Subject: Joint servo for our robot kits

We sell kits for walking robots and small arms to schools and hobbyists. Their joints need a dual-shaft digital servo: a position servo with a driven horn on one side and a free horn opposite, on the same axis, so that a U-bracket is carried at both ends. We expect to buy 50,000 a year. It is a mid-priced product.

At 7.4 V it must give 20 kg cm (1.96 N m) at stall, which is 4 kg hung 50 mm from the axis, and turn at 375°/s unloaded. It must hold a third of that torque for long periods. Pulses of 500 to 2500 µs command 180°. Users send wrong commands, so the output must be stopped within 10° of either end of travel and survive being driven into that stop. Free play at the driven horn may be 1.5° at most.

Our brackets already exist. The case must be 40 × 20 mm in plan, with the output axis on its centre line, 10 mm from the cable end. A fixed bracket of 1.5 mm sheet is screwed to both flat faces of the case, 39.7 mm apart, with 2 × 5 mm tapping screws. These sit 8 and 21 mm from the axis, 7 mm to either side of the centre line, and 27.6 mm from the axis on it. The U-bracket's legs are 52.4 mm apart inside, and each takes four M3 screws on a 14 mm circle. The output needs the standard 25-tooth, 5.9 mm spline with an M3 thread, so that users can re-index the horn by hand.

Please stay under 50 mm in length, cable exit included, and under 80 g.

The host supplies 6 to 8.4 V and up to 4 A per joint, through a 300 mm lead with the standard three-way servo plug. Use is indoors and dry.

---

**What the joint has to carry**

Heights are measured from the free horn's outer face, and x from the output axis toward the far end.

1. **Load cases.** Stall is 1.96 N m. The payload adds 4 kg × 9.81 = 39 N across the axis, and I let the driven horn carry all of it. Long holding is 0.65 N m. A run into the end stop is the third case. The motor itself can reach 2.15 N m, and 2.4 N m on 8.4 V, which raises the stall forces below by up to a quarter; the gears, pins and bearings have that in hand. The teeth then see about 450 MPa, against some 1,300 MPa at yield in hardened 420, and the centre pin 1,060 MPa against some 2,000 MPa. The upper bearings take 122 × 1.25 + 62 = 215 N of 436 N, the lower 139 × 1.25 + 22 = 196 N of 295 N.

**Fitting everything into 40 × 20 mm**

2. **The motor stands upright at the far end.** A brushed can motor 17 mm across and 18 mm long leaves 1.35 mm of wall on each side. Lying down, it would need a crown or bevel stage to turn the drive. Standing at x = 18.6 mm, it leaves the cable end free for the position sensor and, below that, the control board.

3. **Three case pieces and an inner deck.** A moulded deck carries the motor, sensor, lower bearing and lower ends of the gear pins, so one moulding sets those positions. The middle shell is aluminium 6063-T6. Holding a third of stall torque takes about 1 A, and 1² × 2.2 ohm = 2.2 W must leave the motor. An all-nylon case would insulate it. The shell closes round the can with 0.15 mm a side.

**Turning 11.8 mN m into 2.15 N m**

4. **Four spur meshes.** 45/8 × 49/11 × 35/10 × 32/10 = 281. Then 11.8 mN m × 281 × 65% = 2.15 N m, and 18,800 rpm / 281 = 401°/s before friction. Three equal meshes would need 6.5:1 each. With a 10-tooth pinion of module 0.5, the last wheel would be 33 mm across in a 20 mm case. The 32-tooth wheel is 16.9 mm over its tips.

5. **Modules rise with torque: 0.3, 0.3, 0.4 and 0.5.** The last mesh carries 1.96 N m / 8.1 mm = 242 N. Over 4 mm of face that is 242 / (4 × 0.5) = 121 MPa, or about 360 MPa at the tooth root with a form factor of 3. Free-cutting brass has no margin there, so the gears are stainless steel 420. All are hardened except the lightly loaded first wheel. The motor pinion is brass.

6. **Two pins carry three compound gears.** First and third gears turn separately on the centre pin, and the second gear has its own. That second pin stands only 1.05 mm from the motor's axis, so it cannot pass down through the deck. A tower over the motor pinion holds it, and the second wheel is a cup that turns round the tower.

7. **Both pins are 2 mm hardened rollers.** I estimate 850 MPa of bending in the centre pin at stall. A 1.5 mm pin would see (2/1.5)³ = 2.4 times that, about 2,000 MPa.

**Holding the output in plastic**

8. **Ball bearings at both ends.** The last mesh pushes the shaft with 261 N. Two small ones share the upper seat, because one alone would be overloaded at the end stop. The middle of the pair stands 15.2 mm above the lower bearing's, and the wheel's middle 7.1 mm. The pair takes 122 N plus up to 62 N of payload, against a static rating of 2 × 218 N. The lower takes 139 + 22 N against 295 N. Plain bores would cost about 0.2 × 345 N × 3 mm = 0.2 N m of friction, the motor's whole reserve.

9. **Brass output shaft.** Its weakest loaded section is the 5.3 mm neck round the M3 thread: 1,960 N mm × 2.65 / 69.5 mm⁴ = 75 MPa in shear, against about 150 MPa at yield in drawn bar. That suits brass, which also turns and taps quickly.

10. **The free horn runs on a moulded stub.** Even the full 39 N on 5.8 × 3.1 mm is 2.2 MPa, so a ball bearing there would earn nothing. It floats 0.1 mm each way, which helps the U-bracket fit.

**Ending the travel and reading it**

11. **A steel pin meets moulded buttresses.** The potentiometer turns 220° and cannot stop the drive itself. A spring pin in the output wheel, 5.5 mm from the axis, meets the top cover about 5° past each end. It presses with 1.96 / 0.0055 = 356 N, which wedges lead into the side walls. The shaft feels the same push, 10.85 mm above the middle of the lower bearing: 356 × 10.85 / 15.2 = 254 N on the upper pair, and about 320 N together with the gears' push.

12. **A potentiometer under the shaft.** It is absolute and needs three wires. A magnetic sensor would need a second board, because the control board lies 8.7 mm below the shaft's end. A coupler with crush ribs removes the play between shaft and potentiometer.

**Control, supply and lead**

13. **One 1 mm board.** It carries a controller, a 3.3 V regulator and an H-bridge. Two wires run to the motor and three to the potentiometer, whose loop lets the board be drawn out and turned over. The lead leaves through a soft strain relief, which projects 5.2 mm.

**How the pieces are made at 50,000 a year**

- Covers and deck: PA6-GF30, injection moulded, with draft and side walls near 1.2 mm.
- Shell: extruded, sawn, then milled and tapped from both ends.
- Gears: turned and hobbed. In each compound gear, the pinion's shortened teeth press into a broached wheel.
- Output shaft, bushes and motor pinion: turned brass, with spline and pinion teeth hobbed.
- Horns: turned aluminium 6061-T6.
- Coupler: moulded acetal. Strain relief: moulded TPE.
- Control board: two-layer FR4, etched, placed and reflowed. Insulating film: die-cut PET.
- Bought: motor, potentiometer, bearings MR126, MR106 and MR106ZZ, rollers, spring pin, screws and plug.

**Assembly and service**

1. Press pinions into wheels, the motor pinion onto the motor, the output wheel onto the shaft, the stop pin into that wheel, and two bushes into the top cover.
2. Fit the flanged bush, lower bearing, pins and motor to the deck.
3. Stick the insulating film into the shell and lower the deck in.
4. Add the greased gears and the two upper bearings, the thinner one first. Lower the top cover, dowels first, and drive four M2 × 20 screws. The deck's rim stands 0.1 mm proud of the shell, so these screws clamp it.
5. With the output at neutral, fit the coupler, potentiometer and its screw from below.
6. Solder the wires to the programmed board outside the case. Seat it, then close the bottom cover over the strain relief with four M2 × 14 screws.
7. Fit the free horn and its screw, then slide on the driven horn.

The horns overhang two case screws on each side, so they come off first. Then four screws open the gears, and four others the electronics.

**Check against the brief**

- Stall torque 1.96 N m at 7.4 V: 2.15 N m calculated, a 10% margin; to be tested. It falls to about 1.7 N m at 6 V.
- Speed 375°/s: 401°/s calculated from the motor's free speed, which leaves 7% for friction. A 17,600 rpm winding would give 375°/s with no reserve, and so fall short. I go no faster than 18,800 rpm, because stall current rises with the square of that and must stay within 4 A at 8.4 V. Whether 7% covers the friction is to be tested.
- Holding 0.65 N m: to be tested for motor temperature. The stall cut-back leaves 2.15 / 3 = 0.72 N m at 7.4 V, but only 1.74 / 3 = 0.58 N m at 6 V, where such a load may sink. That is a miss: the controller must measure the supply and raise the cut-back level as it falls, to at least 0.65 / 1.74 = 0.374 of full drive at 6 V, and further as the winding warms.
- Payload of 4 kg at 50 mm: with the axis level and the pin clear of its stops, met in the bearings: the upper pair takes 184 N, and even one of the two is rated at 218 N. Lifting it needs the full stall torque.
- 180° from 500 to 2500 µs: set in the controller; to be tested.
- Stop within 10°: met, at about 5°.
- Surviving the stop: missed, and the weakest point. I estimate 58 MPa in the nylon at 1.96 N m and 107 MPa on a full-speed impact at 7.4 V, against about 110 MPa. At 8.4 V the impact would reach 107 × 8.4 / 7.4 = 121 MPa, which could break the nylon. So the controller brakes before either end, whatever the pulse, and never pushes against the stop. A fault in it could still drive the output in, so before release the buttresses need a thicker section and the stop a cushion. The cushion must also bring down the 320 × 107 / 58 = 590 N that the 7.4 V impact, with the gears' push, puts on the upper bearings, above their joint rating. A 4 kg load leaning there at 50 mm still puts 254 + 62 = 316 N on the upper bearings. That could dent the races of a single one, rated at 218 N, and a stronger one is too wide to pass between the buttresses. With the second, 2.5 mm wide, below it, the pair is rated at 2 × 218 = 436 N. How evenly they share the load is to be tested.
- Free play of 1.5°: about 0.85° in the gears plus 0.4° in the hand-fitted spline makes 1.25°; to be tested.
- Bracket interfaces: met, with 40 × 20 mm in plan, 39.7 mm between case faces and 52.4 mm over the horns. The bracket holes lie 8, 21 and 27.6 mm from the axis, and the horns' M3 holes on 14 mm. Both horns must come off to reach the bracket screws nearest the axis.
- Spline and re-indexing: met, in steps of 14.4°.
- Length: met, 45.2 mm.
- Mass: about 70 g estimated; to be weighed.
- Current: 3.4 A at stall on 7.4 V, and 3.4 × 8.4 / 7.4 = 3.9 A on 8.4 V, barely within the host's 4 A; to be tested. A sudden reversal at speed would draw more, up to 2 × 3.9 = 7.8 A, so the controller first brakes the motor to rest by shorting it; to be tested. The plug is rated at 3 A, so stall overloads it, even at 7.4 V, and the controller only keeps it brief. This stays open: the plug's maker must confirm 3.9 A for the 2 s before the cut-back, or a plug rated for it must be found.
- Lead and plug: met in length, 300 mm, and in type, three-way at 2.54 mm; not yet in the plug's current.
- Indoor, dry use: met; there are no seals.
- Price and volume: the processes suit 50,000 a year; not costed.

Two more points could burn a pupil. Nothing senses current or temperature, and the host's 4 A lets a stall's 3.9 A × 8.4 V = 33 W through, so a lasting stall would burn the motor. After 2 s at rest under more than a third of full drive, the controller therefore cuts it to a third until the command reverses the drive, though a heavy load then sinks. A mere change of command doesn't end the cut, because pulses jitter. Heating tests must confirm both figures, with one stall soon after another.

A failed bridge escapes the controller, and safety against it is missed. The board needs a fuse that carries 3.9 A for those 2 s, yet opens on a 6 V supply, where a stalled motor draws only 3.4 × 6 / 7.4 = 2.8 A. Its type and rating have to be worked out and proved in heating tests.

**A missing fuse keeps it out of classrooms**

The fuse isn't yet in the model that follows, and without it only the host protects the supply. It holds up release first, and then the stronger end stop, the plug's rating, the higher cut-back level at 6 V and the tests of the stall cut-back and the end stops do.

design.py (build123d, millimetres) builds the pieces and their assembly, and ends with product, the parts list, where each made piece names the folder of its shop programs. Its other words: bodies: what moves as one, the first standing still; joins: how the copies of a body hold; joints: a tree, each at 0 in the pose drawn; couples: gears, screws, belts and cables; cables: drawn only; order: each copy with the way it comes from, and how far; show: about six seconds of the product at work; stands: false if it is held, hung or bolted down; mounted: what a wall, door or bench holds; part_of: the larger machine; yearly: how many are made in a year; spec: the ratings, loads, sizes and flows of such a product; drives: what moves each axis; tools: tool points with their payload. Part 1 of 2:

FILE: design.py
"""Dual-shaft digital servo, 20 kg cm: brushed motor, four spur meshes, potentiometer feedback.

The origin lies on the output axis, in the outer face of the idler horn. x runs from the cable end to the motor end.
Names that end in _Z are heights in the product; each piece is built from its own z = 0.
"""
import math
from collections import namedtuple

from build123d import *


# ---- Case
CASE_L, CASE_W, CORNER_R = 40, 20, 1.5
CASE_X = 10  # middle of the case, from the output axis
BOTTOM_Z, SHELL_Z, SHELL_H, TOP_H = 5.8, 16, 17, 12.4
SEAM, SEAM_EDGE = 0.1, 0.15  # the top cover stands on the deck, clear of the shell; the shell's rims are broken
BOTTOM_H, TOP_Z = SHELL_Z - BOTTOM_Z, SHELL_Z + SHELL_H + SEAM
EDGE, BOTTOM_EDGE = 1.2, 0.5  # height of both covers' chamfers; width of the steeper one below
DRAFT, BOTTOM_DRAFT = 0.5, 1
BLEND = 0.4  # inside the covers
WALL, ROOF, SKIN = 1.2, 1.3, 0.8  # covers' sides, their flat faces, the deck's shoulder between lower bearing and potentiometer
SCREW_IN = 2.4  # case screws, from both sides of a corner
SCREW_DX, SCREW_DY = CASE_L / 2 - SCREW_IN, CASE_W / 2 - SCREW_IN
CORNERS = [(CASE_X + i * SCREW_DX, j * SCREW_DY) for i in (-1, 1) for j in (-1, 1)]
M2, M2_CORE, M2_CLEAR, M2_PITCH = 2, 1.6, 2.2, 0.4
M3, M3_CORE, M3_PITCH = 3, 2.5, 0.5
COLUMN_R = 1.9  # round each case screw
RECESS_R, RECESS_H, RECESS_EDGE = 2.35, 1.9, 0.2  # open corners of the top cover
SINK_D, SINK_H = 3.2, 1.2  # counterbores of the bottom cover
BOSS_D, BOSS_H, BOSS_R = 13, 1.9, 1.5
BOSS_HOLE = 7.5  # clears the bearing's inner ring
PILOT_D, PILOT_EDGE, PILOT_BOSS_R = 1.7, 0.15, 1.7  # bracket holes, for 2 x 5 tapping screws through 1.5 sheet
BRACKET_HOLES = [(8, -7), (8, 7), (21, -7), (21, 7), (27.6, 0)]  # the holes at +y mirror those at -y
TOP_PILOT_H, PILOT_FLOOR, BOTTOM_PILOT_H = 4, 0.6, 3.9  # the screws go 3.5 in
RIB_T, RIB_Z = 0.9, TOP_Z + TOP_H - TOP_PILOT_H - PILOT_FLOOR  # the top cover's ribs and bosses end at one level, over the third wheel
DOWELS = [(6.2, SCREW_DY), (25, -SCREW_DY)]  # moulded on the top cover; three crush ribs centre each in the deck
DOWEL_D, DOWEL_L, DOWEL_POST_R, DOWEL_BOSS_R = 1.5, 4.4, 1.05, 1.5  # they enter before the gear pins and the bearing do
DIMPLE_X, DIMPLE_D, DIMPLE_H = 16.4, 2, 0.25

# ---- Inside of the shell
SHELL_WALL, RIB_WALL, PORT_R, PORT_SLOT, PORT_TAP_H = 1.45, 1.5, 2.1, 1, 5.8
CRADLE_CORE, CRADLE_D = 16.8, 17.3  # round the motor: as extruded, and as milled true to the deck's rebate
END_ROOM_W = 11  # between the ribs' horns, behind the motor
REBATE_WALL, REBATE_R = 0.75, 1.1
DECK_REBATE_H, BOARD_REBATE_H = 5, 2
FIT, LEAD_IN = 0.1, 0.3  # a side, at pilots and rebates
FILM_W, FILM_H, FILM_R, FILM_T, FILM_Z = 9, 9, 1, 0.15, 18.5

# ---- Gear train, 281 : 1
BACKLASH = 0.01  # off each tooth; with the thinner wheels and the play on the pins, 0.85 deg at the output shaft
FAST_BACKLASH = 0.04  # off the wheels of the three fast meshes, which must run free wherever their moulded seats lie
Gear = namedtuple("Gear", "module teeth shift width backlash", defaults=[BACKLASH])
PRESSURE_ANGLE = 20
MOTOR_PINION, FIRST_WHEEL = Gear(0.3, 8, 0.3, 2.3), Gear(0.3, 45, -0.3, 1.2, FAST_BACKLASH)
FIRST_PINION, SECOND_WHEEL = Gear(0.3, 11, 0.4, 3.2), Gear(0.3, 49, -0.4, 1.2, FAST_BACKLASH)  # the fewest teeth that leave a rim round the centre pin
SECOND_PINION, THIRD_WHEEL = Gear(0.4, 10, 0.4, 5.7), Gear(0.4, 35, -0.4, 2.5, FAST_BACKLASH)
THIRD_PINION, OUTPUT_WHEEL = Gear(0.5, 10, 0.4, 7), Gear(0.5, 32, -0.1, 4)
CENTRE_X = 10.65  # working centre distance of the shifted last mesh
MOTOR_X = CENTRE_X + MOTOR_PINION.module * (MOTOR_PINION.teeth + FIRST_WHEEL.teeth) / 2
SECOND_X = CENTRE_X + FIRST_PINION.module * (FIRST_PINION.teeth + SECOND_WHEEL.teeth) / 2
FLOAT, SECOND_FLOAT = 0.1, 0.15  # at each thrust face: 0.3 of end play on either pin
FACE_GAP = 0.45  # between gears that overlap, more than both can float
PIN_D, CENTRE_PIN_L, SECOND_PIN_L = 2, 15.8, 11.8
PIN_PRESS, PIN_SLIDE, TOWER_PRESS = 0.01, 0.01, 0.02  # both pins stand tight in the deck, and the top cover slides over them
FAST_BORE, SLOW_BORE = PIN_D + 0.03, PIN_D + 0.02
BORE_LEAD = 0.6  # modules, at both ends of a pinion's bore
# At stall the centre pin bears with 190 N above and 135 N below: at most 850 MPa of bending, 42 MPa in the brass and 23 MPa in the nylon
BUSH_D, BUSH_BOSS_D, BUSH_PROUD, UPPER_BUSH_H = 4.2, 6.4, 0.2, 4
LOWER_BUSH_H, BUSH_FLANGE_D, BUSH_FLANGE_H = 2.1, 5, 0.4
BUSH_SEAT = BUSH_D - 0.03  # moulded; the bush's knurl bites into it
STUB = 1.5  # modules by which a pinion's stubbed end is larger than its pitch circle
STUB_PRESS, STUB_LEAD = 0.015, 0.15  # H7/s6 over the tips alone, a hard pinion in a tough wheel; the flanks drive, size on size
CUP_D, CUP_BORE, CUP_DEPTH, CUP_H = 8.2, 6.2, 2.9, 4.6  # hub of the second wheel, over the deck's tower
BREAK = 0.1  # edge break on small turned pieces

DECK_Z, DECK_T = SHELL_Z + SHELL_H - DECK_REBATE_H, 2
LOWER_BUSH_Z = DECK_Z + DECK_T + BUSH_PROUD - LOWER_BUSH_H
UPPER_BUSH_Z = RIB_Z - BUSH_PROUD
FIRST_Z = LOWER_BUSH_Z + LOWER_BUSH_H + FLOAT
THIRD_PINION_Z = FIRST_Z + FIRST_PINION.width + FLOAT
THIRD_WHEEL_Z = THIRD_PINION_Z + THIRD_PINION.width - THIRD_WHEEL.width
MOTOR_PINION_Z = DECK_Z + 1.4
SECOND_WHEEL_Z = FIRST_Z + FIRST_WHEEL.width + FACE_GAP
SECOND_PINION_Z = UPPER_BUSH_Z - SECOND_FLOAT - SECOND_PINION.width
SECOND_STUB_H = SECOND_WHEEL_Z + CUP_H - SECOND_PINION_Z
CENTRE_PIN_Z, SECOND_PIN_Z = LOWER_BUSH_Z, 32.5

# ---- Output
Bearing = namedtuple("Bearing", "bore outside width ring")
UPPER_BEARING = Bearing(6, 10, 3, 0.55)  # MR106ZZ, static rating 218 N
MIDDLE_BEARING = Bearing(6, 10, 2.5, 0.55)  # MR106, the same rating. The pair takes 122 N from the teeth at stall and up to 62 N from the payload, or 316 N from a load on the end stop
LOWER_BEARING = Bearing(6, 12, 3, 0.65)  # MR126, static rating 295 N: 139 N and 22 N
LOWER_BEARING_Z, UPPER_BEARING_Z = DECK_Z + DECK_T - LOWER_BEARING.width, 43.45
MIDDLE_BEARING_Z = UPPER_BEARING_Z - MIDDLE_BEARING.width  # in the same seat, just over the stop pin and the third wheel
END_PLAY = 0.15  # over the upper bearing, so that the case screws never load the balls
JOURNAL_PRESS, NYLON_PRESS = 0.004, 0.02  # of the rings' seats: k5 on the shaft, a push fit in the mouldings
JOURNAL_D = UPPER_BEARING.bore + JOURNAL_PRESS
UPPER_SEAT_D, LOWER_SEAT_D = UPPER_BEARING.outside - NYLON_PRESS, LOWER_BEARING.outside - NYLON_PRESS
COLLAR_D = 12.4
OUTPUT_Z, SHAFT_Z = THIRD_PINION_Z, LOWER_BEARING_Z - LEAD_IN
# The wheel sits on a hexagon with two flats closer than the rest, so the coupler's slot always lies in line with the stop pin
HEX_FLATS, HEX_KEY_FLATS, HEX_PRESS, HEX_PILOT, HEX_MOUTH = 7.1, 6.5, 0.03, 6.4, 7.6
FLANGE_D, FLANGE_H = 8.6, 1.5  # of the shaft, under the wheel
LOWER_SHOULDER_D, UPPER_SHOULDER_D, NECK_D = 6.8, 6.4, 5.3
SHAFT_TAP_H, SHAFT_DRILL_H = 6, 8
FOOT_BORE, FOOT_BORE_H = 4.8, 2.2  # the coupler lies inside the lower journal
TAB_L, TAB_W, TAB_H, SLOT_L, SLOT_W, SLOT_H = 2.8, 1.4, 1.6, 3, 1.5, 1.6
CRUSH_R, CRUSH, TAB_RIB_PITCH, SOCKET_RIB_PITCH, BACK_RIB_ANGLE = 0.25, 0.045, 1.2, 1.8, 135  # opposed ribs that take the play out of both ends of the coupler
TRAVEL, OVERTRAVEL = 90, 5  # each way from neutral
STOP_R, STOP_D, STOP_L, STOP_SEAT_H, STOP_WALL, STOP_SLIT = 5.5, 2.5, 6, 3, 0.5, 0.2
BUTTRESS_Y, BUTTRESS_Z, BUTTRESS_KNEE, BUTTRESS_END_X = 4.85, THIRD_WHEEL_Z, (4.4, 3.9), 9.4  # the upper bearing passes between the two
BUTTRESS_GUSSET, BUTTRESS_CORE_D, BUTTRESS_CORE_AT = 1.8, 2, (4.1, 7.6)  # the core lies by the side wall, out of the stop's line of load

# ---- Horns
SPLINE_TEETH, SPLINE_D, SPLINE_ROOT, SPLINE_GROOVE_R = 25, 5.9, 5.4, 0.35  # standard 25T servo spline
SPLINE_L, SPLINE_TOP_Z, SPLINE_LEAD, SOCKET_PILOT = 3.4, 51.4, 0.3, 5.5
SPLINE_STEP = 360 / SPLINE_TEETH
SPLINE_PLAY = 0.01  # on each face of the socket: the horn goes on and off by hand
HORN_D, HORN_T, HORN_HUB_D, HORN_EDGE, HORN_PCD, HORN_HOLES = 20, 2, 9, 0.15, 14, 4  # M3 through the disc; each screw carries 70 N at stall
HORN_Z, HORN_H, HORN_BORE = SPLINE_TOP_Z - SPLINE_L, 4.4, 3.1
HORN_SINK_D = 3.3  # chamfer at the mouth of each hole
HORN_TURN, IDLER_TURN = SPLINE_STEP, 7
IDLER_H, IDLER_BORE, IDLER_SINK_D, IDLER_SINK_H = 5.5, 6, 7.3, 2.4
AXLE_D, AXLE_Z, AXLE_PAD_D, AXLE_PAD_H, AXLE_PILOT, AXLE_PILOT_H, AXLE_BOSS_D = 5.8, 2.3, 8.6, 0.2, 2.4, 5.8, 5

# ---- Motor, deck and potentiometer
MOTOR_D, MOTOR_L, MOTOR_BOSS_D, MOTOR_BOSS_H, MOTOR_TAIL_H = 17, 18, 5, 1, 0.8
MOTOR_SHAFT_D, MOTOR_PINION_BORE, MOTOR_SCREW_Y, MOTOR_TAP_H, MOTOR_TAG_Y, MOTOR_TAG_H = 1, 0.985, 5, 2.5, 4.2, 1.6
MOTOR_SEAT_D = MOTOR_BOSS_D + 0.02  # a snug pilot, which sets the first mesh
RIM_T, EAR_R = 1.2, 2.2
GATE_W, GATE_SINK = 3, 0.4  # the gates of deck and coupler lie back, so that their stubs clear the shell and the shaft
TOWER_D, PINION_ROOM_D, GEAR_GAP = 5.6, 3.7, 0.2
POT_D, POT_H, POT_TONGUE_W, POT_TONGUE_R = 11, 4.5, 6, 7.2
POT_Z = LOWER_BEARING_Z - SKIN - POT_H
POT_SHAFT_D, POT_FLAT, POT_SHAFT_H, POT_LUG_X, POT_LUG_PITCH, POT_LUG_H = 3, 0.8, 1.7, -6.5, 2, 1.8
COUPLER_D, COUPLER_H, COUPLER_Z, COUPLER_SOCKET_H = 4.5, 2.3, POT_Z + POT_H + 2 * FIT, 1.6
NEST_D, NEST_SEAT_D, NEST_H = 14.4, 9.8, 4.3
POT_SCREW_R, POT_SCREW_ANGLE, POT_BOSS_D, POT_PILOT_H = 7.6, 45, 4, 5.8
POT_CLAMP = 0.15  # the boss stops short, so that the screw's head always bears on the potentiometer

# ---- Lead and board
LEAD_Z, LEAD_D = 13.6, 1.25
RELIEF_W, RELIEF_H, RELIEF_FLANGE, RELIEF_R = 6.4, 4, 1.3, 0.4
NOSE_L, NOSE_ROOT, NOSE_TIP = 3.9, (5.9, 3.6), (4.8, 2.8)
MOUTH_W, MOUTH_H, MOUTH_DEPTH = 3.9, 1.7, 0.6  # bell mouth round the wires
NOTCH_W, NOTCH_H, NOTCH_LEAD = 5, SHELL_Z - LEAD_Z + RELIEF_H / 2, 0.5
RELIEF_INNER, RELIEF_GRIP = 0.9, 0.05
BOARD_T, BOARD_END_X, BOARD_GAP, BOARD_PLAY = 1, 12, 0.4, 0.15
BOARD_Z = SHELL_Z + BOARD_REBATE_H - BOARD_T
LEDGE_T, LEDGE_IN, LEDGE_Y = 1, 2, 4.6  # ribs that trap the board and locate the bottom cover
LEAD_PADS = [(-3.8, y) for y in (-2.2, 0, 2.2)]  # ground, supply, signal
MOTOR_PADS = [(7.4, y) for y in (-MOTOR_TAG_Y, MOTOR_TAG_Y)]
POT_PADS = [(5.6, k * POT_LUG_PITCH) for k in (-1, 0, 1)]
LEAD_HOLE, MOTOR_HOLE, POT_HOLE = 0.9, 0.8, 0.6
WIRE_D, SENSE_WIRE_D = 0.9, 0.7
LOOP_AT, LOOP_R, LOOP_DROP = (0.7, -4.45), 2.95, 0.3  # slack in the potentiometer's wires
PLUG_L, PLUG_W, PLUG_T, PLUG_PITCH = 14, 7.9, 2.6, 2.54  # standard three-way servo plug
PLUG_AT, COIL_AT, COIL_R, COIL_PITCH = (41, 6), (38, 33), 8, 4

# ---- Screws: thread, length, head diameter, head height
Screw = namedtuple("Screw", "d length head_d head_h")
TOP_SCREW = Screw(M2, 20, 3.9, 1.2)
BOTTOM_SCREW, MOTOR_SCREW = Screw(M2, 14, 3, 1), Screw(M2, 4, 4, 1.6)
POT_SCREW, IDLER_SCREW = Screw(2, 5, 6, 1.6), Screw(3, 5, 7, 2.1)  # tapping, with washer heads

BASE = (Align.CENTER, Align.CENTER, Align.MIN)
AXIS = [(0, 0)]


def polar(r, degrees):
    return r * math.cos(math.radians(degrees)), r * math.sin(math.radians(degrees))


POT_SCREW_AT = polar(POT_SCREW_R, POT_SCREW_ANGLE)
MOTOR_SCREWS = [(MOTOR_X, y) for y in (-MOTOR_SCREW_Y, MOTOR_SCREW_Y)]
PINS = [(CENTRE_X, 0), (SECOND_X, 0)]
DECK_GATE_X = CASE_X + CASE_L / 2 - REBATE_WALL - FIT - GATE_SINK
HORN_HOLES_AT = [polar(HORN_PCD / 2, k * 360 / HORN_HOLES) for k in range(HORN_HOLES)]


# ---- Features that several pieces share
def up(z):
    return Plane.XY.offset(z)


def down(z):
    return Plane((0, 0, z), x_dir=(1, 0, 0), z_dir=(0, 0, -1))


def bosses(places, z0, z1, d, angle=0, mode=Mode.ADD):
    """Round bosses, d across at z0 and drafted toward z1."""
    height = abs(z1 - z0)
    with Locations(*[Plane((x, y, z0), x_dir=(1, 0, 0), z_dir=(0, 0, z1 - z0)) for x, y in places]):
        if angle:
            Cone(d / 2, d / 2 - height * math.tan(math.radians(angle)), height, align=BASE, mode=mode)
        else:
            Cylinder(d / 2, height, align=BASE, mode=mode)


def holes(places, z0, z1, d, angle=0):
    bosses(places, z0, z1, d, angle, Mode.SUBTRACT)


def lead_ins(places, z, way, d, size=LEAD_IN):
    """Chamfers the mouths of holes, d across, that run up (1) or down (-1) from z."""
    holes(places, z, z + way * (size + BREAK), d + 2 * size, 45)


def drafted(sketch, height, angle=DRAFT, blend=0, mode=Mode.ADD):
    """Extrudes a sketch along its normal, with draft on all its sides and a radius round its far end."""
    with BuildPart() as prisms:
        for face in sketch.faces():
            with BuildPart() as prism:
                extrude(face, height)
                draft(prism.faces().filter_by(Plane(face), reverse=True), Plane(face), angle)
                if blend:
                    fillet(prism.faces().sort_by(Axis(face.center(), face.normal_at()))[-1].edges(), blend)
    add(prisms.part, mode=mode)


def section(points):
    """The half section of a round piece, from (diameter, z) points."""
    with BuildSketch(Plane.XZ) as sketch:
        with BuildLine():
            Polyline(*[(d / 2, z) for d, z in points], close=True)
        make_face()
    return sketch.sketch


def crush_rib(height):
    """With a tapered end to lead in."""
    return revolve(section([(0, 0), (2 * CRUSH_R, 0), (2 * CRUSH_R, height - 0.3), (CRUSH_R, height), (0, height)]), mode=Mode.PRIVATE)


def drill_point(d):
    """Length of a 140 degree drill's cone."""
    return d / 2 / math.tan(math.radians(70))


def footprint():
    with BuildSketch() as sketch:
        with Locations((CASE_X, 0)):
            RectangleRounded(CASE_L, CASE_W, CORNER_R)
    return sketch.sketch


def corner_blocks(r):
    """Blocks that run from radius r about each case screw out past the corner."""
    side = 10
    with BuildSketch() as sketch:
        with Locations((CASE_X, 0)), GridLocations(2 * (SCREW_DX - r) + side, 2 * (SCREW_DY - r) + side, 2, 2):
            RectangleRounded(side, side, r)
    return sketch.sketch


def room(wall, column_r, corner_r):
    """The inside of the case behind a wall of that thickness, clear of the screw columns."""
    blocks = corner_blocks(column_r)
    with BuildSketch() as sketch:
        with Locations((CASE_X, 0)):
            Rectangle(CASE_L - 2 * wall, CASE_W - 2 * wall)
        add(blocks, mode=Mode.SUBTRACT)
        on_wall = [v for v in sketch.vertices() if max(abs(v.X - CASE_X) - CASE_L / 2, abs(v.Y) - CASE_W / 2) > -wall - 0.01]
        fillet(on_wall, corner_r)
    return sketch.sketch


def wall_bosses(places, r, inset=WALL / 2):
    """Bosses of radius r, each run into the wall beside it, to that far from the case's outside."""
    with BuildSketch() as sketch:
        for x, y in places:
            wall = (x, math.copysign(CASE_W / 2 - inset, y)) if y else (CASE_X + CASE_L / 2 - inset, 0)
            reach = math.dist((x, y), wall)
            with Locations((x, y)):
                Circle(r)
            with Locations(((x + wall[0]) / 2, (y + wall[1]) / 2)):
                Rectangle(reach, 2 * r, rotation=90 if y else 0)
    return sketch.sketch


# ---- Involute teeth
def tip_d(gear):
    return gear.module * (gear.teeth + 2 + 2 * gear.shift)


def root_d(gear):
    return gear.module * (gear.teeth - 2.5 + 2 * gear.shift)


def pitch_d(gear):
    return gear.module * gear.teeth


def stub_d(pinion):
    return pitch_d(pinion) + STUB * pinion.module


def half_pitch(gear):
    return 180 / gear.teeth


def clocking(wheel):
    """The turn that brings a wheel's gap opposite the tooth that drives it."""
    return 0 if wheel is SECOND_WHEEL else half_pitch(wheel)


def half_tooth(gear, r):
    """Half the angle of a tooth at radius r."""
    angle = math.radians(PRESSURE_ANGLE)
    there = math.acos(min(1, gear.module * gear.teeth / 2 * math.cos(angle) / r))
    thickness = math.pi / 2 + 2 * gear.shift * math.tan(angle) - gear.backlash / gear.module
    return math.degrees(thickness / gear.teeth + math.tan(angle) - angle - math.tan(there) + there)


def tooth_gaps(gear):
    """All the gaps of a gear that has a tooth on +x."""
    root, past = root_d(gear) / 2, tip_d(gear) / 2 + gear.module / 10
    start = max(root, gear.module * gear.teeth / 2 * math.cos(math.radians(PRESSURE_ANGLE)))
    radii = [start + (past - start) * k / 5 for k in range(6)]
    left = [polar(r, half_pitch(gear) - half_tooth(gear, r)) for r in radii]
    right = [(x, -y) for x, y in left]
    foot = polar(root, half_pitch(gear) - half_tooth(gear, start))
    with BuildSketch() as gap:
        with BuildLine():
            Spline(*left)
            Polyline(left[-1], (past + gear.module / 10, 0), right[-1])
            Spline(*right)
            if start > root:
                Line(foot, left[0])
                Line((foot[0], -foot[1]), right[0])
            ThreePointArc(foot, (root, 0), (foot[0], -foot[1]))
        make_face()
    with BuildSketch() as gaps:
        with PolarLocations(0, gear.teeth, half_pitch(gear)):
            add(gap.sketch)
    return gaps.sketch


def stub_socket(wheel, pinion):
    """Corners of the broached hole that grips a pinion's stubbed teeth."""
    inner, outer = (pitch_d(pinion) - BREAK) / 2, (stub_d(pinion) - STUB_PRESS) / 2
    flank = [(r, half_tooth(pinion, r)) for r in (inner, (inner + outer) / 2, outer)]
    tooth = [*[(r, -angle) for r, angle in flank], (outer, 0), *reversed(flank)]
    return [polar(r, (2 * k * half_pitch(pinion)) - clocking(wheel) + angle) for k in range(pinion.teeth) for r, angle in tooth]


def spline_socket():
    """Corners of the horn's broached socket, a sliding fit on the flanks and tips of the spline."""
    inner, outer, groove = (SOCKET_PILOT - BREAK / 2) / 2, SPLINE_D / 2 + SPLINE_PLAY, SPLINE_ROOT / 2 + SPLINE_GROOVE_R
    flank = lambda r: SPLINE_STEP / 2 - math.degrees(math.acos((r * r + groove ** 2 - SPLINE_GROOVE_R ** 2) / (2 * r * groove)) - SPLINE_PLAY / r)
    radii = (inner, (2 * inner + outer) / 3, outer)
    tooth = [*[(r, -flank(r)) for r in radii], *[(r, flank(r)) for r in reversed(radii)]]
    return [polar(r, (k + 0.5) * SPLINE_STEP + angle) for k in range(SPLINE_TEETH) for r, angle in tooth]


def keyed_hexagon(press=0, turn=0):
    """Corners of the output wheel's seat, anticlockwise; the two closer flats face along x."""
    x, point = (HEX_KEY_FLATS + press) / 2, (HEX_FLATS + press) / math.sqrt(3)
    y = point - x / math.sqrt(3)
    corners = [(x, -y), (x, y), (0, point), (-x, y), (-x, -y), (0, -point)]
    return [polar(math.hypot(u, v), math.degrees(math.atan2(v, u)) + turn) for u, v in corners]


def polygon(points):
    with BuildSketch() as sketch:
        Polygon(*points, align=None)
    return sketch.sketch


# ---- Case
def buttresses():
    """A stop face on each side, on a wedge that leads its load past the third wheel into the side wall."""
    face_x, wall_y = STOP_R * math.sin(math.radians(OVERTRAVEL)) + STOP_D / 2, CASE_W / 2 - WALL + BLEND
    with BuildSketch() as sketch:
        Polygon((face_x, BUTTRESS_Y), BUTTRESS_KNEE, (BUTTRESS_END_X, wall_y), (face_x - BUTTRESS_GUSSET, wall_y), (face_x, wall_y - BUTTRESS_GUSSET), align=None)
        with Locations(PINS[0]):
            Circle(tip_d(THIRD_WHEEL) / 2 + FACE_GAP, mode=Mode.SUBTRACT)
        with Locations(BUTTRESS_CORE_AT):
            Circle(BUTTRESS_CORE_D / 2, mode=Mode.SUBTRACT)
        mirror(about=Plane.XZ)
    return sketch.sketch


def pin_ribs():
    """Tie the bosses of the pin bushes to each other, and to the bracket bosses in the side walls."""
    ties = [PINS, *[(min(PINS, key=lambda pin: math.dist(pin, hole)), hole) for hole in BRACKET_HOLES if hole[1]]]
    with BuildSketch() as sketch:
        for a, b in ties:
            with Locations(((a[0] + b[0]) / 2, (a[1] + b[1]) / 2)):
                Rectangle(math.dist(a, b), RIB_T, rotation=math.degrees(math.atan2(b[1] - a[1], b[0] - a[0])))
    return sketch.sketch


def make_top_cover():
    ceiling, recess, ribs = TOP_H - ROOF, TOP_H - RECESS_H, RIB_Z - TOP_Z
    seat = MIDDLE_BEARING_Z - TOP_Z
    shoulder, bush = seat + MIDDLE_BEARING.width + UPPER_BEARING.width + END_PLAY, UPPER_BUSH_Z - TOP_Z
    with BuildPart() as cover:
        drafted(footprint(), TOP_H)
        chamfer(cover.faces().sort_by(Axis.Z)[-1].edges(), EDGE)
        bosses(AXIS, TOP_H, TOP_H + BOSS_H, BOSS_D, 1)
        fillet(cover.faces().sort_by(Axis.Z)[-1].edges(), BOSS_R)
        # Gear room, lower under the corner recesses
        drafted(room(WALL, COLUMN_R, 0.5), recess - ROOF, mode=Mode.SUBTRACT)
        drafted(up(recess - ROOF) * room(WALL + BREAK, RECESS_R + 1, 0.5), RECESS_H, blend=BLEND, mode=Mode.SUBTRACT)
        # Dowels, on posts in the side walls
        drafted(down(ceiling) * wall_bosses([(x, -y) for x, y in DOWELS], DOWEL_POST_R), ceiling)
        bosses(DOWELS, 0, 2 * LEAD_IN - DOWEL_L, DOWEL_D)
        bosses(DOWELS, 2 * LEAD_IN - DOWEL_L, -DOWEL_L, DOWEL_D, 25)
        with Locations(*DOWELS), Locations(down(0)), PolarLocations((DOWEL_D + FIT) / 2 + CRUSH - CRUSH_R, 3, 90):
            add(crush_rib(DOWEL_L - 1))
        # Corner recesses, with their outer edges broken
        drafted(down(TOP_H) * corner_blocks(RECESS_R), RECESS_H, 1, mode=Mode.SUBTRACT)
        floors = cover.faces().filter_by(Plane.XY).filter_by_position(Axis.Z, recess - 0.01, recess + 0.01)
        chamfer([e for e in floors.edges() if abs(e.center().X - CASE_X) > SCREW_DX + 1.5 or abs(e.center().Y) > SCREW_DY + 1.5], RECESS_EDGE)
        holes(CORNERS, 0, TOP_H, M2_CLEAR + BREAK, DRAFT)
        # Seat of the two upper bearings
        bosses(AXIS, ceiling, seat, COLLAR_D, 1)
        holes(AXIS, seat, shoulder, UPPER_SEAT_D)
        lead_ins(AXIS, seat, 1, UPPER_SEAT_D)
        holes(AXIS, shoulder, TOP_H + BOSS_H, BOSS_HOLE)
        # Two cored buttresses that stop the output wheel's pin
        drafted(down(ceiling) * buttresses(), ceiling - (BUTTRESS_Z - TOP_Z))
        # Ribbed seats of the pin bushes
        bosses(PINS, ceiling, ribs, BUSH_BOSS_D, 1)
        drafted(down(ceiling) * pin_ribs(), ceiling - ribs)
        holes(PINS, bush, bush + UPPER_BUSH_H, BUSH_SEAT)
        lead_ins(PINS, ribs, 1, BUSH_SEAT)
        # Bracket holes
        drafted(down(ceiling) * wall_bosses(BRACKET_HOLES, PILOT_BOSS_R), ceiling - ribs)
        holes(BRACKET_HOLES, TOP_H, TOP_H - TOP_PILOT_H, PILOT_D, DRAFT)
        lead_ins(BRACKET_HOLES, TOP_H, -1, PILOT_D, PILOT_EDGE)
        holes([(DIMPLE_X, 0)], TOP_H, TOP_H - DIMPLE_H, DIMPLE_D, 30)
    return cover.part


def shell_section():
    """The extruded section: a room for potentiometer and board, ribs round the motor, four open screw ports"""
    outline, inside = footprint(), room(SHELL_WALL, PORT_R, 0.5)
    bore_r, end_x = CRADLE_CORE / 2, CASE_X + CASE_L / 2 - SHELL_WALL
    with BuildSketch() as front:
        add(inside)
        with Locations((MOTOR_X, 0)):
            Circle(bore_r + RIB_WALL, mode=Mode.SUBTRACT)
            Rectangle(CASE_L, CASE_W, align=(Align.MIN, Align.CENTER), mode=Mode.SUBTRACT)
        fillet(front.vertices().group_by(Axis.X)[-1], 0.8)
    with BuildSketch() as back:
        with Locations((MOTOR_X, 0)):
            Circle(bore_r)
            Rectangle(end_x - MOTOR_X, END_ROOM_W, align=(Align.MIN, Align.CENTER))
        fillet(back.vertices().filter_by(lambda v: abs(abs(v.Y) - END_ROOM_W / 2) < 0.01 and v.X < end_x - 1), 0.5)
    with BuildSketch() as profile:
        add(outline)
        add([front.sketch, back.sketch], mode=Mode.SUBTRACT)
        for x, y in CORNERS:
            with Locations((x, y)):
                Circle(M2_CORE / 2, mode=Mode.SUBTRACT)
                opening = -math.copysign(45 if x < 0 else 90, y)
                Rectangle(PORT_R + 0.5, PORT_SLOT, rotation=opening, align=(Align.MIN, Align.CENTER), mode=Mode.SUBTRACT)
    return profile.sketch


def board_rebate(play=0):
    return room(REBATE_WALL + play, COLUMN_R + play, REBATE_R - play)


def deck_rebate(play=0):
    with BuildSketch() as sketch:
        with Locations((CASE_X, 0)):
            RectangleRounded(CASE_L - 2 * (REBATE_WALL + play), CASE_W - 2 * (REBATE_WALL + play), REBATE_R - play)
    return sketch.sketch


def make_middle_shell():
    ledge = SHELL_H - DECK_REBATE_H
    with BuildPart() as shell:
        extrude(shell_section(), SHELL_H)
        for end in (0, -1):
            chamfer(shell.faces().sort_by(Axis.Z)[end].outer_wire().edges(), SEAM_EDGE)
        # Rebates for the deck above and the board below, each with a lead-in, and the motor's cradle
        for plane, rebate, depth in ((down(SHELL_H), deck_rebate, DECK_REBATE_H), (up(0), board_rebate, BOARD_REBATE_H)):
            extrude(plane * rebate(), depth, mode=Mode.SUBTRACT)
            drafted(plane * rebate(-LEAD_IN), LEAD_IN + BREAK, 45, mode=Mode.SUBTRACT)
        holes([(MOTOR_X, 0)], BOARD_REBATE_H, ledge, CRADLE_D)
        holes(CORNERS, 0, PORT_TAP_H, M2)
        holes(CORNERS, ledge, ledge - PORT_TAP_H, M2)
    return shell.part


def make_bottom_cover():
    corner_floor, axle_end = SINK_H + 1, AXLE_Z - BOTTOM_Z
    with BuildPart() as cover:
        drafted(down(BOTTOM_H) * footprint(), BOTTOM_H, BOTTOM_DRAFT)
        underside = cover.faces().sort_by(Axis.Z)[0]
        chamfer(underside.edges(), BOTTOM_EDGE, EDGE, reference=underside)
        # Room for the motor's tail and the wires
        drafted(down(BOTTOM_H) * room(WALL, COLUMN_R, 0.5), BOTTOM_H - corner_floor, BOTTOM_DRAFT, mode=Mode.SUBTRACT)
        drafted(down(corner_floor) * room(WALL + 0.2, SINK_D / 2 + 1, 0.5), corner_floor - ROOF, BOTTOM_DRAFT, BLEND, mode=Mode.SUBTRACT)
        holes(CORNERS, BOTTOM_H, 0, M2_CLEAR + BREAK, DRAFT)
        holes(CORNERS, 0, SINK_H, SINK_D)
        # Ribs that enter the shell's rebate and keep the board in it
        reach = LEDGE_IN - REBATE_WALL - FIT + BREAK
        inset = LEDGE_IN - reach / 2
        with BuildSketch(up(ROOF)):
            with Locations((CASE_X, 0)), GridLocations(CASE_L - 2 * inset, 2 * LEDGE_Y, 2, 2):
                Rectangle(reach, LEDGE_T)
            with Locations((BRACKET_HOLES[0][0], 0)), GridLocations(0, CASE_W - 2 * inset, 1, 2):
                Rectangle(LEDGE_T, reach)
        extrude(amount=BOARD_Z - BOARD_PLAY - BOTTOM_Z - ROOF, taper=DRAFT)
        # Bracket holes, right through so that no screw bottoms
        drafted(up(ROOF) * wall_bosses(BRACKET_HOLES, PILOT_BOSS_R), BOTTOM_PILOT_H - ROOF)
        holes(BRACKET_HOLES, 0, BOTTOM_PILOT_H, PILOT_D, DRAFT)
        lead_ins(BRACKET_HOLES, 0, 1, PILOT_D, PILOT_EDGE)
        # Axle of the idler horn
        bosses(AXIS, 0, -AXLE_PAD_H, AXLE_PAD_D)
        bosses(AXIS, 0, axle_end, AXLE_D, DRAFT)
        chamfer(cover.faces().sort_by(Axis.Z)[0].edges(), 0.3)
        bosses(AXIS, ROOF, axle_end + AXLE_PILOT_H + 1, AXLE_BOSS_D, 1)
        holes(AXIS, axle_end, axle_end + AXLE_PILOT_H, AXLE_PILOT, DRAFT)
        # Notch for the strain relief
        with BuildSketch(down(BOTTOM_H)):
            with Locations((CASE_X - CASE_L / 2, 0)):
                Rectangle(3 * WALL, NOTCH_W + BREAK)
        extrude(amount=NOTCH_H, taper=DRAFT, mode=Mode.SUBTRACT)
        mouth = cover.edges().filter_by(Axis.X).filter_by_position(Axis.Z, BOTTOM_H - 0.01, BOTTOM_H + 0.01)
        chamfer([e for e in mouth if abs(abs(e.center().Y) - (NOTCH_W + BREAK) / 2) < 0.01], NOTCH_LEAD)
    return cover.part


def gate_recess(wall=0):
    """In the deck's edge at the motor end, with a wall of that thickness behind it."""
    with BuildSketch() as sketch:
        with Locations((DECK_GATE_X - wall, 0)):
            Rectangle(CASE_L, GATE_W + 2 * wall, align=(Align.MIN, Align.CENTER))
    return sketch.sketch


def deck_outline():
    """Each corner ends in a fork round its case screw."""
    inside, recess = deck_rebate(FIT), gate_recess()
    with BuildSketch() as outline:
        add(inside)
        add(recess, mode=Mode.SUBTRACT)
        for x, y in CORNERS:
            with Locations((x, y)):
                Circle(M2_CLEAR / 2, mode=Mode.SUBTRACT)
                outward = math.degrees(math.atan2(math.copysign(1, y), math.copysign(1, x)))
                Rectangle(2 * SCREW_IN, 3 * SCREW_IN, rotation=outward, align=(Align.MIN, Align.CENTER), mode=Mode.SUBTRACT)
    return outline.sketch


def make_gear_deck():
    """Carries motor, potentiometer, gear pins and the lower bearing

    Its rim stands proud of the shell, so the whole pull of the case screws clamps it: at 200 N each and a friction of 0.15,
    the top cover alone holds it to 2.1 N m, against the 1.3 N m that the gears put on it at stall.
    """
    rim, bearing, tower = TOP_Z - DECK_Z, LOWER_BEARING_Z - DECK_Z, SECOND_PINION_Z - SECOND_FLOAT - DECK_Z
    pot_top, flange = POT_Z + POT_H - DECK_Z, LOWER_BUSH_Z + LOWER_BUSH_H - BUSH_FLANGE_H - DECK_Z
    with BuildPart() as deck:
        drafted(deck_outline(), rim)
        drafted(down(rim) * (room(REBATE_WALL + FIT + RIM_T, EAR_R, 0.3) - gate_recess(RIM_T)), rim - DECK_T, 1, mode=Mode.SUBTRACT)
        # Sockets of the top cover's dowels
        drafted(up(DECK_T) * wall_bosses(DOWELS, DOWEL_BOSS_R, REBATE_WALL + RIM_T / 2), rim - DECK_T)
        holes(DOWELS, rim, 0, DOWEL_D + FIT)
        lead_ins(DOWELS, rim, -1, DOWEL_D + FIT, 2 * BREAK)
        # Tower of the second pin, over the motor pinion and open toward the first wheel
        bosses(PINS[1:], DECK_T, tower, TOWER_D, DRAFT)
        holes(PINS[:1], tower, DECK_T, tip_d(FIRST_WHEEL) + 2 * GEAR_GAP + BREAK, DRAFT)
        holes(PINS[1:], tower, SECOND_PIN_Z - DECK_Z, PIN_D - TOWER_PRESS)
        lead_ins(PINS[1:], tower, -1, PIN_D - TOWER_PRESS)
        holes([(MOTOR_X, 0)], 0, MOTOR_PINION_Z + MOTOR_PINION.width + GEAR_GAP - DECK_Z, PINION_ROOM_D, DRAFT)
        holes([(MOTOR_X, 0)], 0, MOTOR_BOSS_H + BREAK, MOTOR_SEAT_D)
        holes(MOTOR_SCREWS, 0, DECK_T, M2_CLEAR)
        # Seat of the centre pin's bush
        holes(PINS[:1], DECK_T, 0, BUSH_SEAT)
        holes(PINS[:1], DECK_T, flange, BUSH_FLANGE_D + 2 * FIT)
        # Pocket of the lower bearing, and under its shoulder the potentiometer's nest, notched for its tongue
        bosses(AXIS, 0, -NEST_H, NEST_D, DRAFT)
        bosses([POT_SCREW_AT], 0, POT_Z + POT_CLAMP - DECK_Z, POT_BOSS_D, DRAFT)
        holes(AXIS, POT_Z - DECK_Z, pot_top, POT_D + 2 * FIT + BREAK, DRAFT)
        lead_ins(AXIS, -NEST_H, 1, POT_D + 2 * FIT + BREAK)
        holes(AXIS, pot_top, bearing, NEST_SEAT_D, 1)
        holes(AXIS, DECK_T, bearing, LOWER_SEAT_D)
        lead_ins(AXIS, DECK_T, -1, LOWER_SEAT_D)
        with BuildSketch(up(-NEST_H)):
            Rectangle(NEST_D / 2 + 1, POT_TONGUE_W + 2 * FIT, align=(Align.MAX, Align.CENTER))
        extrude(amount=NEST_H + pot_top, taper=DRAFT, mode=Mode.SUBTRACT)
        holes([POT_SCREW_AT], POT_Z - DECK_Z, POT_Z - DECK_Z + POT_PILOT_H, 0.8 * POT_SCREW.d, DRAFT)
    return deck.part


def make_strain_relief():
    """z = 0 is the lead's level and x = 0 the case's end face."""
    passage = (3 * LEAD_D - RELIEF_GRIP, LEAD_D - RELIEF_GRIP)  # narrows inward, and squeezes the wires
    with BuildPart() as relief:
        with BuildSketch(Plane.YZ):
            RectangleRounded(RELIEF_W, RELIEF_H, RELIEF_R)
        extrude(amount=-RELIEF_FLANGE)
        fillet(relief.faces().sort_by(Axis.X)[0].edges(), RELIEF_R - BREAK)
        for x, size in ((BREAK - RELIEF_FLANGE, NOSE_ROOT), (-RELIEF_FLANGE - NOSE_L, NOSE_TIP)):
            with BuildSketch(Plane.YZ.offset(x)):
                RectangleRounded(*size, RELIEF_R)
        loft()
        fillet(relief.faces().sort_by(Axis.X)[0].edges(), RELIEF_R / 2)
        with BuildSketch(Plane.YZ.offset(-RELIEF_FLANGE - NOSE_L)):
            RectangleRounded(MOUTH_W, MOUTH_H, RELIEF_R)
        extrude(amount=MOUTH_DEPTH, taper=5, mode=Mode.SUBTRACT)
        # Neck in the cover's notch, up to the shell, and a flange behind the wall with a lead-in
        with Locations((0, 0, -RELIEF_H / 2)):
            Box(WALL + BREAK + RELIEF_INNER, NOTCH_W, NOTCH_H, align=(Align.MIN, Align.CENTER, Align.MIN))
        with BuildSketch(Plane.XZ):
            x, z = WALL + BREAK, -RELIEF_H / 2
            Polygon((x, z + NOTCH_LEAD), (x + NOTCH_LEAD, z), (x + RELIEF_INNER, z), (x + RELIEF_INNER, z + NOTCH_H), (x, z + NOTCH_H), align=None)
        extrude(amount=RELIEF_W / 2, both=True)
        with BuildSketch(Plane.YZ.offset(-RELIEF_FLANGE - NOSE_L)):
            SlotOverall(*passage)
        extrude(amount=NOSE_L + RELIEF_FLANGE + WALL + BREAK + RELIEF_INNER, taper=DRAFT, mode=Mode.SUBTRACT)
    return relief.part


# ---- Gears
def pinion_profile(gear, stub_h):
    """The outside of a pinion's blank, from its stubbed end."""
    stub = stub_d(gear)
    return [(stub - 2 * STUB_LEAD, 0), (stub, STUB_LEAD), (stub, stub_h), (tip_d(gear), stub_h), (tip_d(gear), gear.width)]


def bore_mouth(pinion, bore):
    return bore + 2 * BORE_LEAD * pinion.module


def socket_mouth(pinion):
    """Diameter of the countersink that leads a pinion's stub into its wheel."""
    return stub_d(pinion) + STUB_LEAD


def stubbed_pinion(gear, stub_h, bore):
    mouth = bore_mouth(gear, bore)
    lead = (mouth - bore) / 2
    with BuildPart() as pinion:
        revolve(section([(bore, lead), (mouth, 0), *pinion_profile(gear, stub_h), (mouth, gear.width), (bore, gear.width - lead)]))
        extrude(tooth_gaps(gear), gear.width, mode=Mode.SUBTRACT)
    return pinion.part


def flat_wheel(gear, pinion, way):
    """Its pinion enters upward (1) or downward (-1)."""
    with BuildPart() as wheel:
        Cylinder(tip_d(gear) / 2, gear.width, align=BASE)
        holes(AXIS, 0, gear.width, pitch_d(pinion))
        lead_ins(AXIS, 0 if way > 0 else gear.width, way, pitch_d(pinion), (socket_mouth(pinion) - pitch_d(pinion)) / 2)
        extrude(tooth_gaps(gear), gear.width, mode=Mode.SUBTRACT)
        extrude(polygon(stub_socket(gear, pinion)), gear.width, mode=Mode.SUBTRACT)
    return wheel.part


def make_motor_pinion():
    with BuildPart() as pinion:
        Cylinder(tip_d(MOTOR_PINION) / 2, MOTOR_PINION.width, align=BASE)
        holes(AXIS, 0, MOTOR_PINION.width, MOTOR_PINION_BORE)
        lead_ins(AXIS, 0, 1, MOTOR_PINION_BORE, BORE_LEAD * MOTOR_PINION.module)
        extrude(tooth_gaps(MOTOR_PINION), MOTOR_PINION.width, mode=Mode.SUBTRACT)
    return pinion.part


def make_first_pinion():
    return stubbed_pinion(FIRST_PINION, FIRST_WHEEL.width, FAST_BORE)


def make_second_pinion():
    return stubbed_pinion(SECOND_PINION, SECOND_STUB_H, SLOW_BORE)


def make_third_pinion():
    return stubbed_pinion(THIRD_PINION, THIRD_WHEEL.width, SLOW_BORE)


def make_first_wheel():
    return flat_wheel(FIRST_WHEEL, FIRST_PINION, -1)


def make_third_wheel():
    return flat_wheel(THIRD_WHEEL, THIRD_PINION, 1)


CUP_OUTSIDE = [(tip_d(SECOND_WHEEL), 0), (tip_d(SECOND_WHEEL), SECOND_WHEEL.width), (CUP_D, SECOND_WHEEL.width), (CUP_D, CUP_H - 0.3), (CUP_D - 0.6, CUP_H)]
CUP_INSIDE = [(CUP_BORE + 0.4, 0), (CUP_BORE, 0.2), (CUP_BORE, CUP_DEPTH), (pitch_d(SECOND_PINION), CUP_DEPTH)]


def make_second_wheel():
    with BuildPart() as wheel:
        revolve(section([*CUP_OUTSIDE, (CUP_INSIDE[-1][0], CUP_H), *reversed(CUP_INSIDE)]))
        lead_ins(AXIS, CUP_H, -1, pitch_d(SECOND_PINION), (socket_mouth(SECOND_PINION) - pitch_d(SECOND_PINION)) / 2)
        extrude(tooth_gaps(SECOND_WHEEL), SECOND_WHEEL.width, mode=Mode.SUBTRACT)
        extrude(polygon(stub_socket(SECOND_WHEEL, SECOND_PINION)), CUP_H, mode=Mode.SUBTRACT)
    return wheel.part


STOP_AT = polar(STOP_R, 180 - clocking(OUTPUT_WHEEL))
HEX_SOCKET, HEX_SEAT = keyed_hexagon(turn=-clocking(OUTPUT_WHEEL)), keyed_hexagon(HEX_PRESS)


def make_output_wheel():
    cone = OUTPUT_WHEEL.width - STOP_SEAT_H
    with BuildPart() as wheel:
        Cylinder(tip_d(OUTPUT_WHEEL) / 2, OUTPUT_WHEEL.width, align=BASE)
        extrude(tooth_gaps(OUTPUT_WHEEL), OUTPUT_WHEEL.width, mode=Mode.SUBTRACT)
        extrude(polygon(HEX_SOCKET), OUTPUT_WHEEL.width, mode=Mode.SUBTRACT)
        lead_ins(AXIS, 0, 1, HEX_PILOT, (HEX_MOUTH - HEX_PILOT) / 2)
        # Drilled seat of the stop pin
        holes([STOP_AT], OUTPUT_WHEEL.width, cone, STOP_D)
        with Locations(down(cone).location * Pos(STOP_AT[0], -STOP_AT[1])):
            Cone(STOP_D / 2, 0, drill_point(STOP_D), align=BASE, mode=Mode.SUBTRACT)
    return wheel.part


SHAFT_H, SHOULDER_H, HEX_H = SPLINE_TOP_Z - SHAFT_Z, MIDDLE_BEARING_Z - SHAFT_Z, OUTPUT_Z - SHAFT_Z
FOOT_H, HEX_TOP_H = LEAD_IN + LOWER_BEARING.width, HEX_H + OUTPUT_WHEEL.width
NECK_H, SPLINE_H = SHOULDER_H + MIDDLE_BEARING.width + UPPER_BEARING.width + LEAD_IN, SHAFT_H - SPLINE_L
# The shaft's outline from each end to its flange
SHAFT_FOOT = [(JOURNAL_D - LEAD_IN, 0), (JOURNAL_D, LEAD_IN), (JOURNAL_D, FOOT_H), (LOWER_SHOULDER_D, FOOT_H), (LOWER_SHOULDER_D, HEX_H - FLANGE_H), (FLANGE_D, HEX_H - FLANGE_H)]
SHAFT_SPLINE = [(SPLINE_D - 2 * SPLINE_LEAD, SHAFT_H), (SPLINE_D, SHAFT_H - SPLINE_LEAD), (SPLINE_D, SPLINE_H)]
SHAFT_JOURNAL = [(JOURNAL_D - LEAD_IN, NECK_H), (JOURNAL_D, NECK_H - LEAD_IN), (JOURNAL_D, SHOULDER_H), (UPPER_SHOULDER_D, SHOULDER_H),
                 (UPPER_SHOULDER_D, HEX_TOP_H), (HEX_FLATS, HEX_TOP_H), (FLANGE_D, HEX_TOP_H - 0.5)]


def make_output_shaft():
    tip = SHAFT_H - SHAFT_DRILL_H
    inside = [(0, tip), (M3_CORE, tip + drill_point(M3_CORE)), (M3_CORE, SHAFT_H - SHAFT_TAP_H), (M3, SHAFT_H - SHAFT_TAP_H), (M3, SHAFT_H)]
    with BuildPart() as shaft:
        revolve(section([*inside, *SHAFT_SPLINE, (NECK_D, SPLINE_H), (NECK_D, NECK_H), *SHAFT_JOURNAL, *reversed(SHAFT_FOOT), (0, 0)]))
        with BuildSketch(up(SPLINE_H)):
            with PolarLocations(SPLINE_ROOT / 2 + SPLINE_GROOVE_R, SPLINE_TEETH):
                Circle(SPLINE_GROOVE_R)
        extrude(amount=SPLINE_L, mode=Mode.SUBTRACT)
        # Seat of the wheel
        with BuildSketch(up(HEX_H)):
            Circle(FLANGE_D)
            Polygon(*HEX_SEAT, align=None, mode=Mode.SUBTRACT)
        extrude(amount=OUTPUT_WHEEL.width, mode=Mode.SUBTRACT)
        # Room for the coupler, and the slot for its tab
        holes(AXIS, 0, FOOT_BORE_H, FOOT_BORE)
        with BuildSketch(up(FOOT_BORE_H)):
            SlotOverall(SLOT_L, SLOT_W)
        extrude(amount=SLOT_H, mode=Mode.SUBTRACT)
    return shaft.part


# Both bushes enter their seats with z = 0, and the pins enter at the other end
BUSH_NOSE = [(BUSH_D - LEAD_IN, 0), (BUSH_D, LEAD_IN)]
UPPER_BUSH_OUTSIDE = [*BUSH_NOSE, (BUSH_D, UPPER_BUSH_H)]
LOWER_BUSH_OUTSIDE = [*BUSH_NOSE, (BUSH_D, LOWER_BUSH_H - BUSH_FLANGE_H), (BUSH_FLANGE_D, LOWER_BUSH_H - BUSH_FLANGE_H), (BUSH_FLANGE_D, LOWER_BUSH_H)]


def pin_bush(outside, bore):
    height = outside[-1][1]
    with BuildPart() as bush:
        revolve(section([(bore, 0), *outside, (bore + 2 * LEAD_IN, height), (bore, height - LEAD_IN)]))
    return bush.part


def make_pin_bush():
    return pin_bush(UPPER_BUSH_OUTSIDE, PIN_D + PIN_SLIDE)


def make_flanged_bush():
    return pin_bush(LOWER_BUSH_OUTSIDE, PIN_D - PIN_PRESS)


def flatted(d, flat):
    """A round with one flat."""
    with BuildSketch() as sketch:
        Circle(d / 2)
        with Locations((d / 2 - flat, 0)):
            Rectangle(d, d, align=(Align.MIN, Align.CENTER), mode=Mode.SUBTRACT)
    return sketch.sketch


def make_coupler():
    """Turns the potentiometer with the output shaft"""
    on_flat = [(POT_SHAFT_D / 2 - POT_FLAT - CRUSH + CRUSH_R, side * SOCKET_RIB_PITCH / 2) for side in (-1, 1)]
    on_back = [polar(POT_SHAFT_D / 2 - CRUSH + CRUSH_R, side * BACK_RIB_ANGLE) for side in (-1, 1)]
    with BuildPart() as coupler:
        drafted(flatted(COUPLER_D, GATE_SINK), COUPLER_H)
        chamfer(coupler.faces().sort_by(Axis.Z)[-1].edges(), LEAD_IN)
        with BuildSketch(up(COUPLER_H)):
            SlotOverall(TAB_L, TAB_W)
        extrude(amount=TAB_H)
        chamfer(coupler.faces().sort_by(Axis.Z)[-1].edges(), LEAD_IN)
        with Locations(up(COUPLER_H)), GridLocations(TAB_RIB_PITCH, SLOT_W + 2 * (CRUSH - CRUSH_R), 2, 2):
            add(crush_rib(TAB_H - LEAD_IN - BREAK))
        extrude(flatted(POT_SHAFT_D + FIT, POT_FLAT), COUPLER_SOCKET_H, mode=Mode.SUBTRACT)
        chamfer(coupler.faces().sort_by(Axis.Z)[0].inner_wires()[0].edges(), 2 * BREAK)
        with Locations(down(COUPLER_SOCKET_H)), Locations(*on_flat, *on_back):
            add(crush_rib(COUPLER_SOCKET_H - 2.5 * BREAK))
    return coupler.part


# ---- Horns
HORN_OUTSIDE = [(HORN_HUB_D - 2 * HORN_EDGE, 0), (HORN_HUB_D, HORN_EDGE), (HORN_HUB_D, HORN_H - HORN_T), (HORN_D - 2 * HORN_EDGE, HORN_H - HORN_T),
                (HORN_D, HORN_H - HORN_T + HORN_EDGE), (HORN_D, HORN_H - HORN_EDGE), (HORN_D - 2 * HORN_EDGE, HORN_H)]

HORN_INSIDE = [(SPLINE_D + BREAK, 0), (SOCKET_PILOT, 0.25), (SOCKET_PILOT, SPLINE_L), (HORN_BORE, SPLINE_L)]
SOCKET_H = SPLINE_L - BREAK
IDLER_OUTSIDE = [(HORN_D - 2 * HORN_EDGE, 0), (HORN_D, HORN_EDGE), (HORN_D, HORN_T - HORN_EDGE), (HORN_D - 2 * HORN_EDGE, HORN_T), (HORN_HUB_D, HORN_T),
                 (HORN_HUB_D, IDLER_H - HORN_EDGE), (HORN_HUB_D - 2 * HORN_EDGE, IDLER_H)]
IDLER_INSIDE = [(IDLER_SINK_D + 2 * HORN_EDGE, 0), (IDLER_SINK_D, HORN_EDGE), (IDLER_SINK_D, IDLER_SINK_H), (IDLER_BORE, IDLER_SINK_H), (IDLER_BORE, IDLER_H)]


def make_driven_horn():
    with BuildPart() as horn:
        revolve(section([*HORN_OUTSIDE, (HORN_BORE, HORN_H), *reversed(HORN_INSIDE)]))
        extrude(polygon(spline_socket()), SOCKET_H, mode=Mode.SUBTRACT)
        lead_ins(AXIS, HORN_H, -1, HORN_BORE, (HORN_SINK_D - HORN_BORE) / 2)
        holes(HORN_HOLES_AT, 0, HORN_H, M3)
        lead_ins(HORN_HOLES_AT, HORN_H, -1, M3, (HORN_SINK_D - M3) / 2)
    return horn.part


def make_idler_horn():
    with BuildPart() as horn:
        revolve(section([*IDLER_OUTSIDE, *reversed(IDLER_INSIDE)]))
        holes(HORN_HOLES_AT, 0, HORN_T, M3)
        lead_ins(HORN_HOLES_AT, 0, 1, M3, (HORN_SINK_D - M3) / 2)
    return horn.part


# ---- Board and film
def board_outline():
    inside = room(REBATE_WALL + 2 * FIT, COLUMN_R + 2 * FIT, REBATE_R)
    with BuildSketch() as outline:
        add(inside)
        with Locations((BOARD_END_X, 0)):
            Rectangle(CASE_L, CASE_W, align=(Align.MIN, Align.CENTER), mode=Mode.SUBTRACT)
        with Locations((MOTOR_X, 0)):
            Circle(MOTOR_D / 2 + BOARD_GAP, mode=Mode.SUBTRACT)
    return outline.sketch


def make_control_board():
    with BuildPart() as board:
        extrude(board_outline(), BOARD_T)
        for pads, d in ((LEAD_PADS, LEAD_HOLE), (MOTOR_PADS, MOTOR_HOLE), (POT_PADS, POT_HOLE)):
            holes(pads, 0, BOARD_T, d)
    return board.part


def make_insulating_film():
    """Lines the shell's end wall beside the potentiometer's solder lugs."""
    with BuildPart() as film:
        with BuildSketch():
            RectangleRounded(FILM_H, FILM_W, FILM_R)
        extrude(amount=FILM_T)
    return film.part


# ---- Bought parts
def make_motor_can():
    """z = 0 is the front face."""
    with BuildPart() as can:
        bosses(AXIS, 0, -MOTOR_L, MOTOR_D)
        fillet(can.edges().filter_by(GeomType.CIRCLE), 0.6)
        bosses(AXIS, -MOTOR_L - MOTOR_TAIL_H, MOTOR_BOSS_H, MOTOR_BOSS_D)
        with Locations(down(-MOTOR_L)), GridLocations(0, 2 * MOTOR_TAG_Y, 1, 2):
            Box(0.3, 1.5, MOTOR_TAG_H, align=BASE)
        holes([(0, y) for _, y in MOTOR_SCREWS], 0, -MOTOR_TAP_H, M2)
        holes(AXIS, MOTOR_BOSS_H, -MOTOR_L, MOTOR_SHAFT_D + 0.04)
    return can.part


def make_motor_rotor():
    with BuildPart() as rotor:
        bosses(AXIS, FLOAT - MOTOR_L, MOTOR_PINION_Z + MOTOR_PINION.width - DECK_Z, MOTOR_SHAFT_D)
        chamfer(rotor.faces().sort_by(Axis.Z)[-1].edges(), BREAK)
    return rotor.part


def make_pot_body():
    with BuildPart() as body:
        with BuildSketch():
            Circle(POT_D / 2)
            Rectangle(POT_TONGUE_R, POT_TONGUE_W, align=(Align.MAX, Align.CENTER))
        extrude(amount=POT_H)
        with Locations(down(0)), Locations((POT_LUG_X, 0)), GridLocations(0, POT_LUG_PITCH, 1, 3):
            Box(0.3, 1.1, POT_LUG_H, align=BASE)
        holes(AXIS, 1, POT_H, POT_SHAFT_D + 0.04)
    return body.part


def make_pot_shaft():
    with BuildPart() as shaft:
        bosses(AXIS, 1 + FLOAT, COUPLER_Z - POT_Z, POT_SHAFT_D)
        extrude(up(COUPLER_Z - POT_Z) * flatted(POT_SHAFT_D, POT_FLAT), POT_H + POT_SHAFT_H - (COUPLER_Z - POT_Z))
    return shaft.part


def make_inner_ring(bearing):
    with BuildPart() as ring:
        bosses(AXIS, 0, bearing.width, bearing.bore + 2 * bearing.ring)
        holes(AXIS, 0, bearing.width, bearing.bore)
    return ring.part


def make_outer_ring(bearing):
    # One solid with the balls and their cage or shields, which stand back from the faces
    race, shield, back = bearing.outside - 2 * bearing.ring, bearing.bore + 2 * bearing.ring + 0.06, 0.15
    with BuildPart() as ring:
        revolve(section([(bearing.outside, 0), (bearing.outside, bearing.width), (race, bearing.width), (race, bearing.width - back),
                         (shield, bearing.width - back), (shield, back), (race, back), (race, 0)]))
    return ring.part


def make_pin(d, length):
    with BuildPart() as pin:
        Cylinder(d / 2, length, align=BASE)
        chamfer(pin.edges().filter_by(GeomType.CIRCLE), d / 10)
    return pin.part


def make_stop_pin():
    """A slotted spring pin, closed to its hole's size."""
    with BuildPart() as pin:
        add(make_pin(STOP_D, STOP_L))
        holes(AXIS, 0, STOP_L, STOP_D - 2 * STOP_WALL)
        Box(STOP_D, STOP_SLIT, STOP_L, align=(Align.MAX, Align.CENTER, Align.MIN), mode=Mode.SUBTRACT)
    return pin.part


def make_screw(screw):
    """Domed pan head with a cross recess; z = 0 is the face under the head."""
    r, rim = screw.head_d / 2, 0.5 * screw.head_h
    with BuildPart() as part:
        with BuildSketch(Plane.XZ) as head:
            with BuildLine():
                Polyline((0, screw.head_h), (0, 0), (r, 0), (r, rim))
                TangentArc((0, screw.head_h), (r, rim), tangent=(1, 0))
            make_face()
            fillet(head.vertices().group_by(Axis.X)[-1].sort_by(Axis.Y)[-1], rim / 2)
        revolve()
        bosses(AXIS, 0, -screw.length, screw.d)
        chamfer(part.faces().sort_by(Axis.Z)[0].edges(), screw.d / 8)
        with BuildSketch(down(screw.head_h)):
            for turn in (0, 90):
                Rectangle(screw.d, screw.d / 4, rotation=turn)
        extrude(amount=0.7 * screw.head_h, mode=Mode.SUBTRACT)
    return part.part
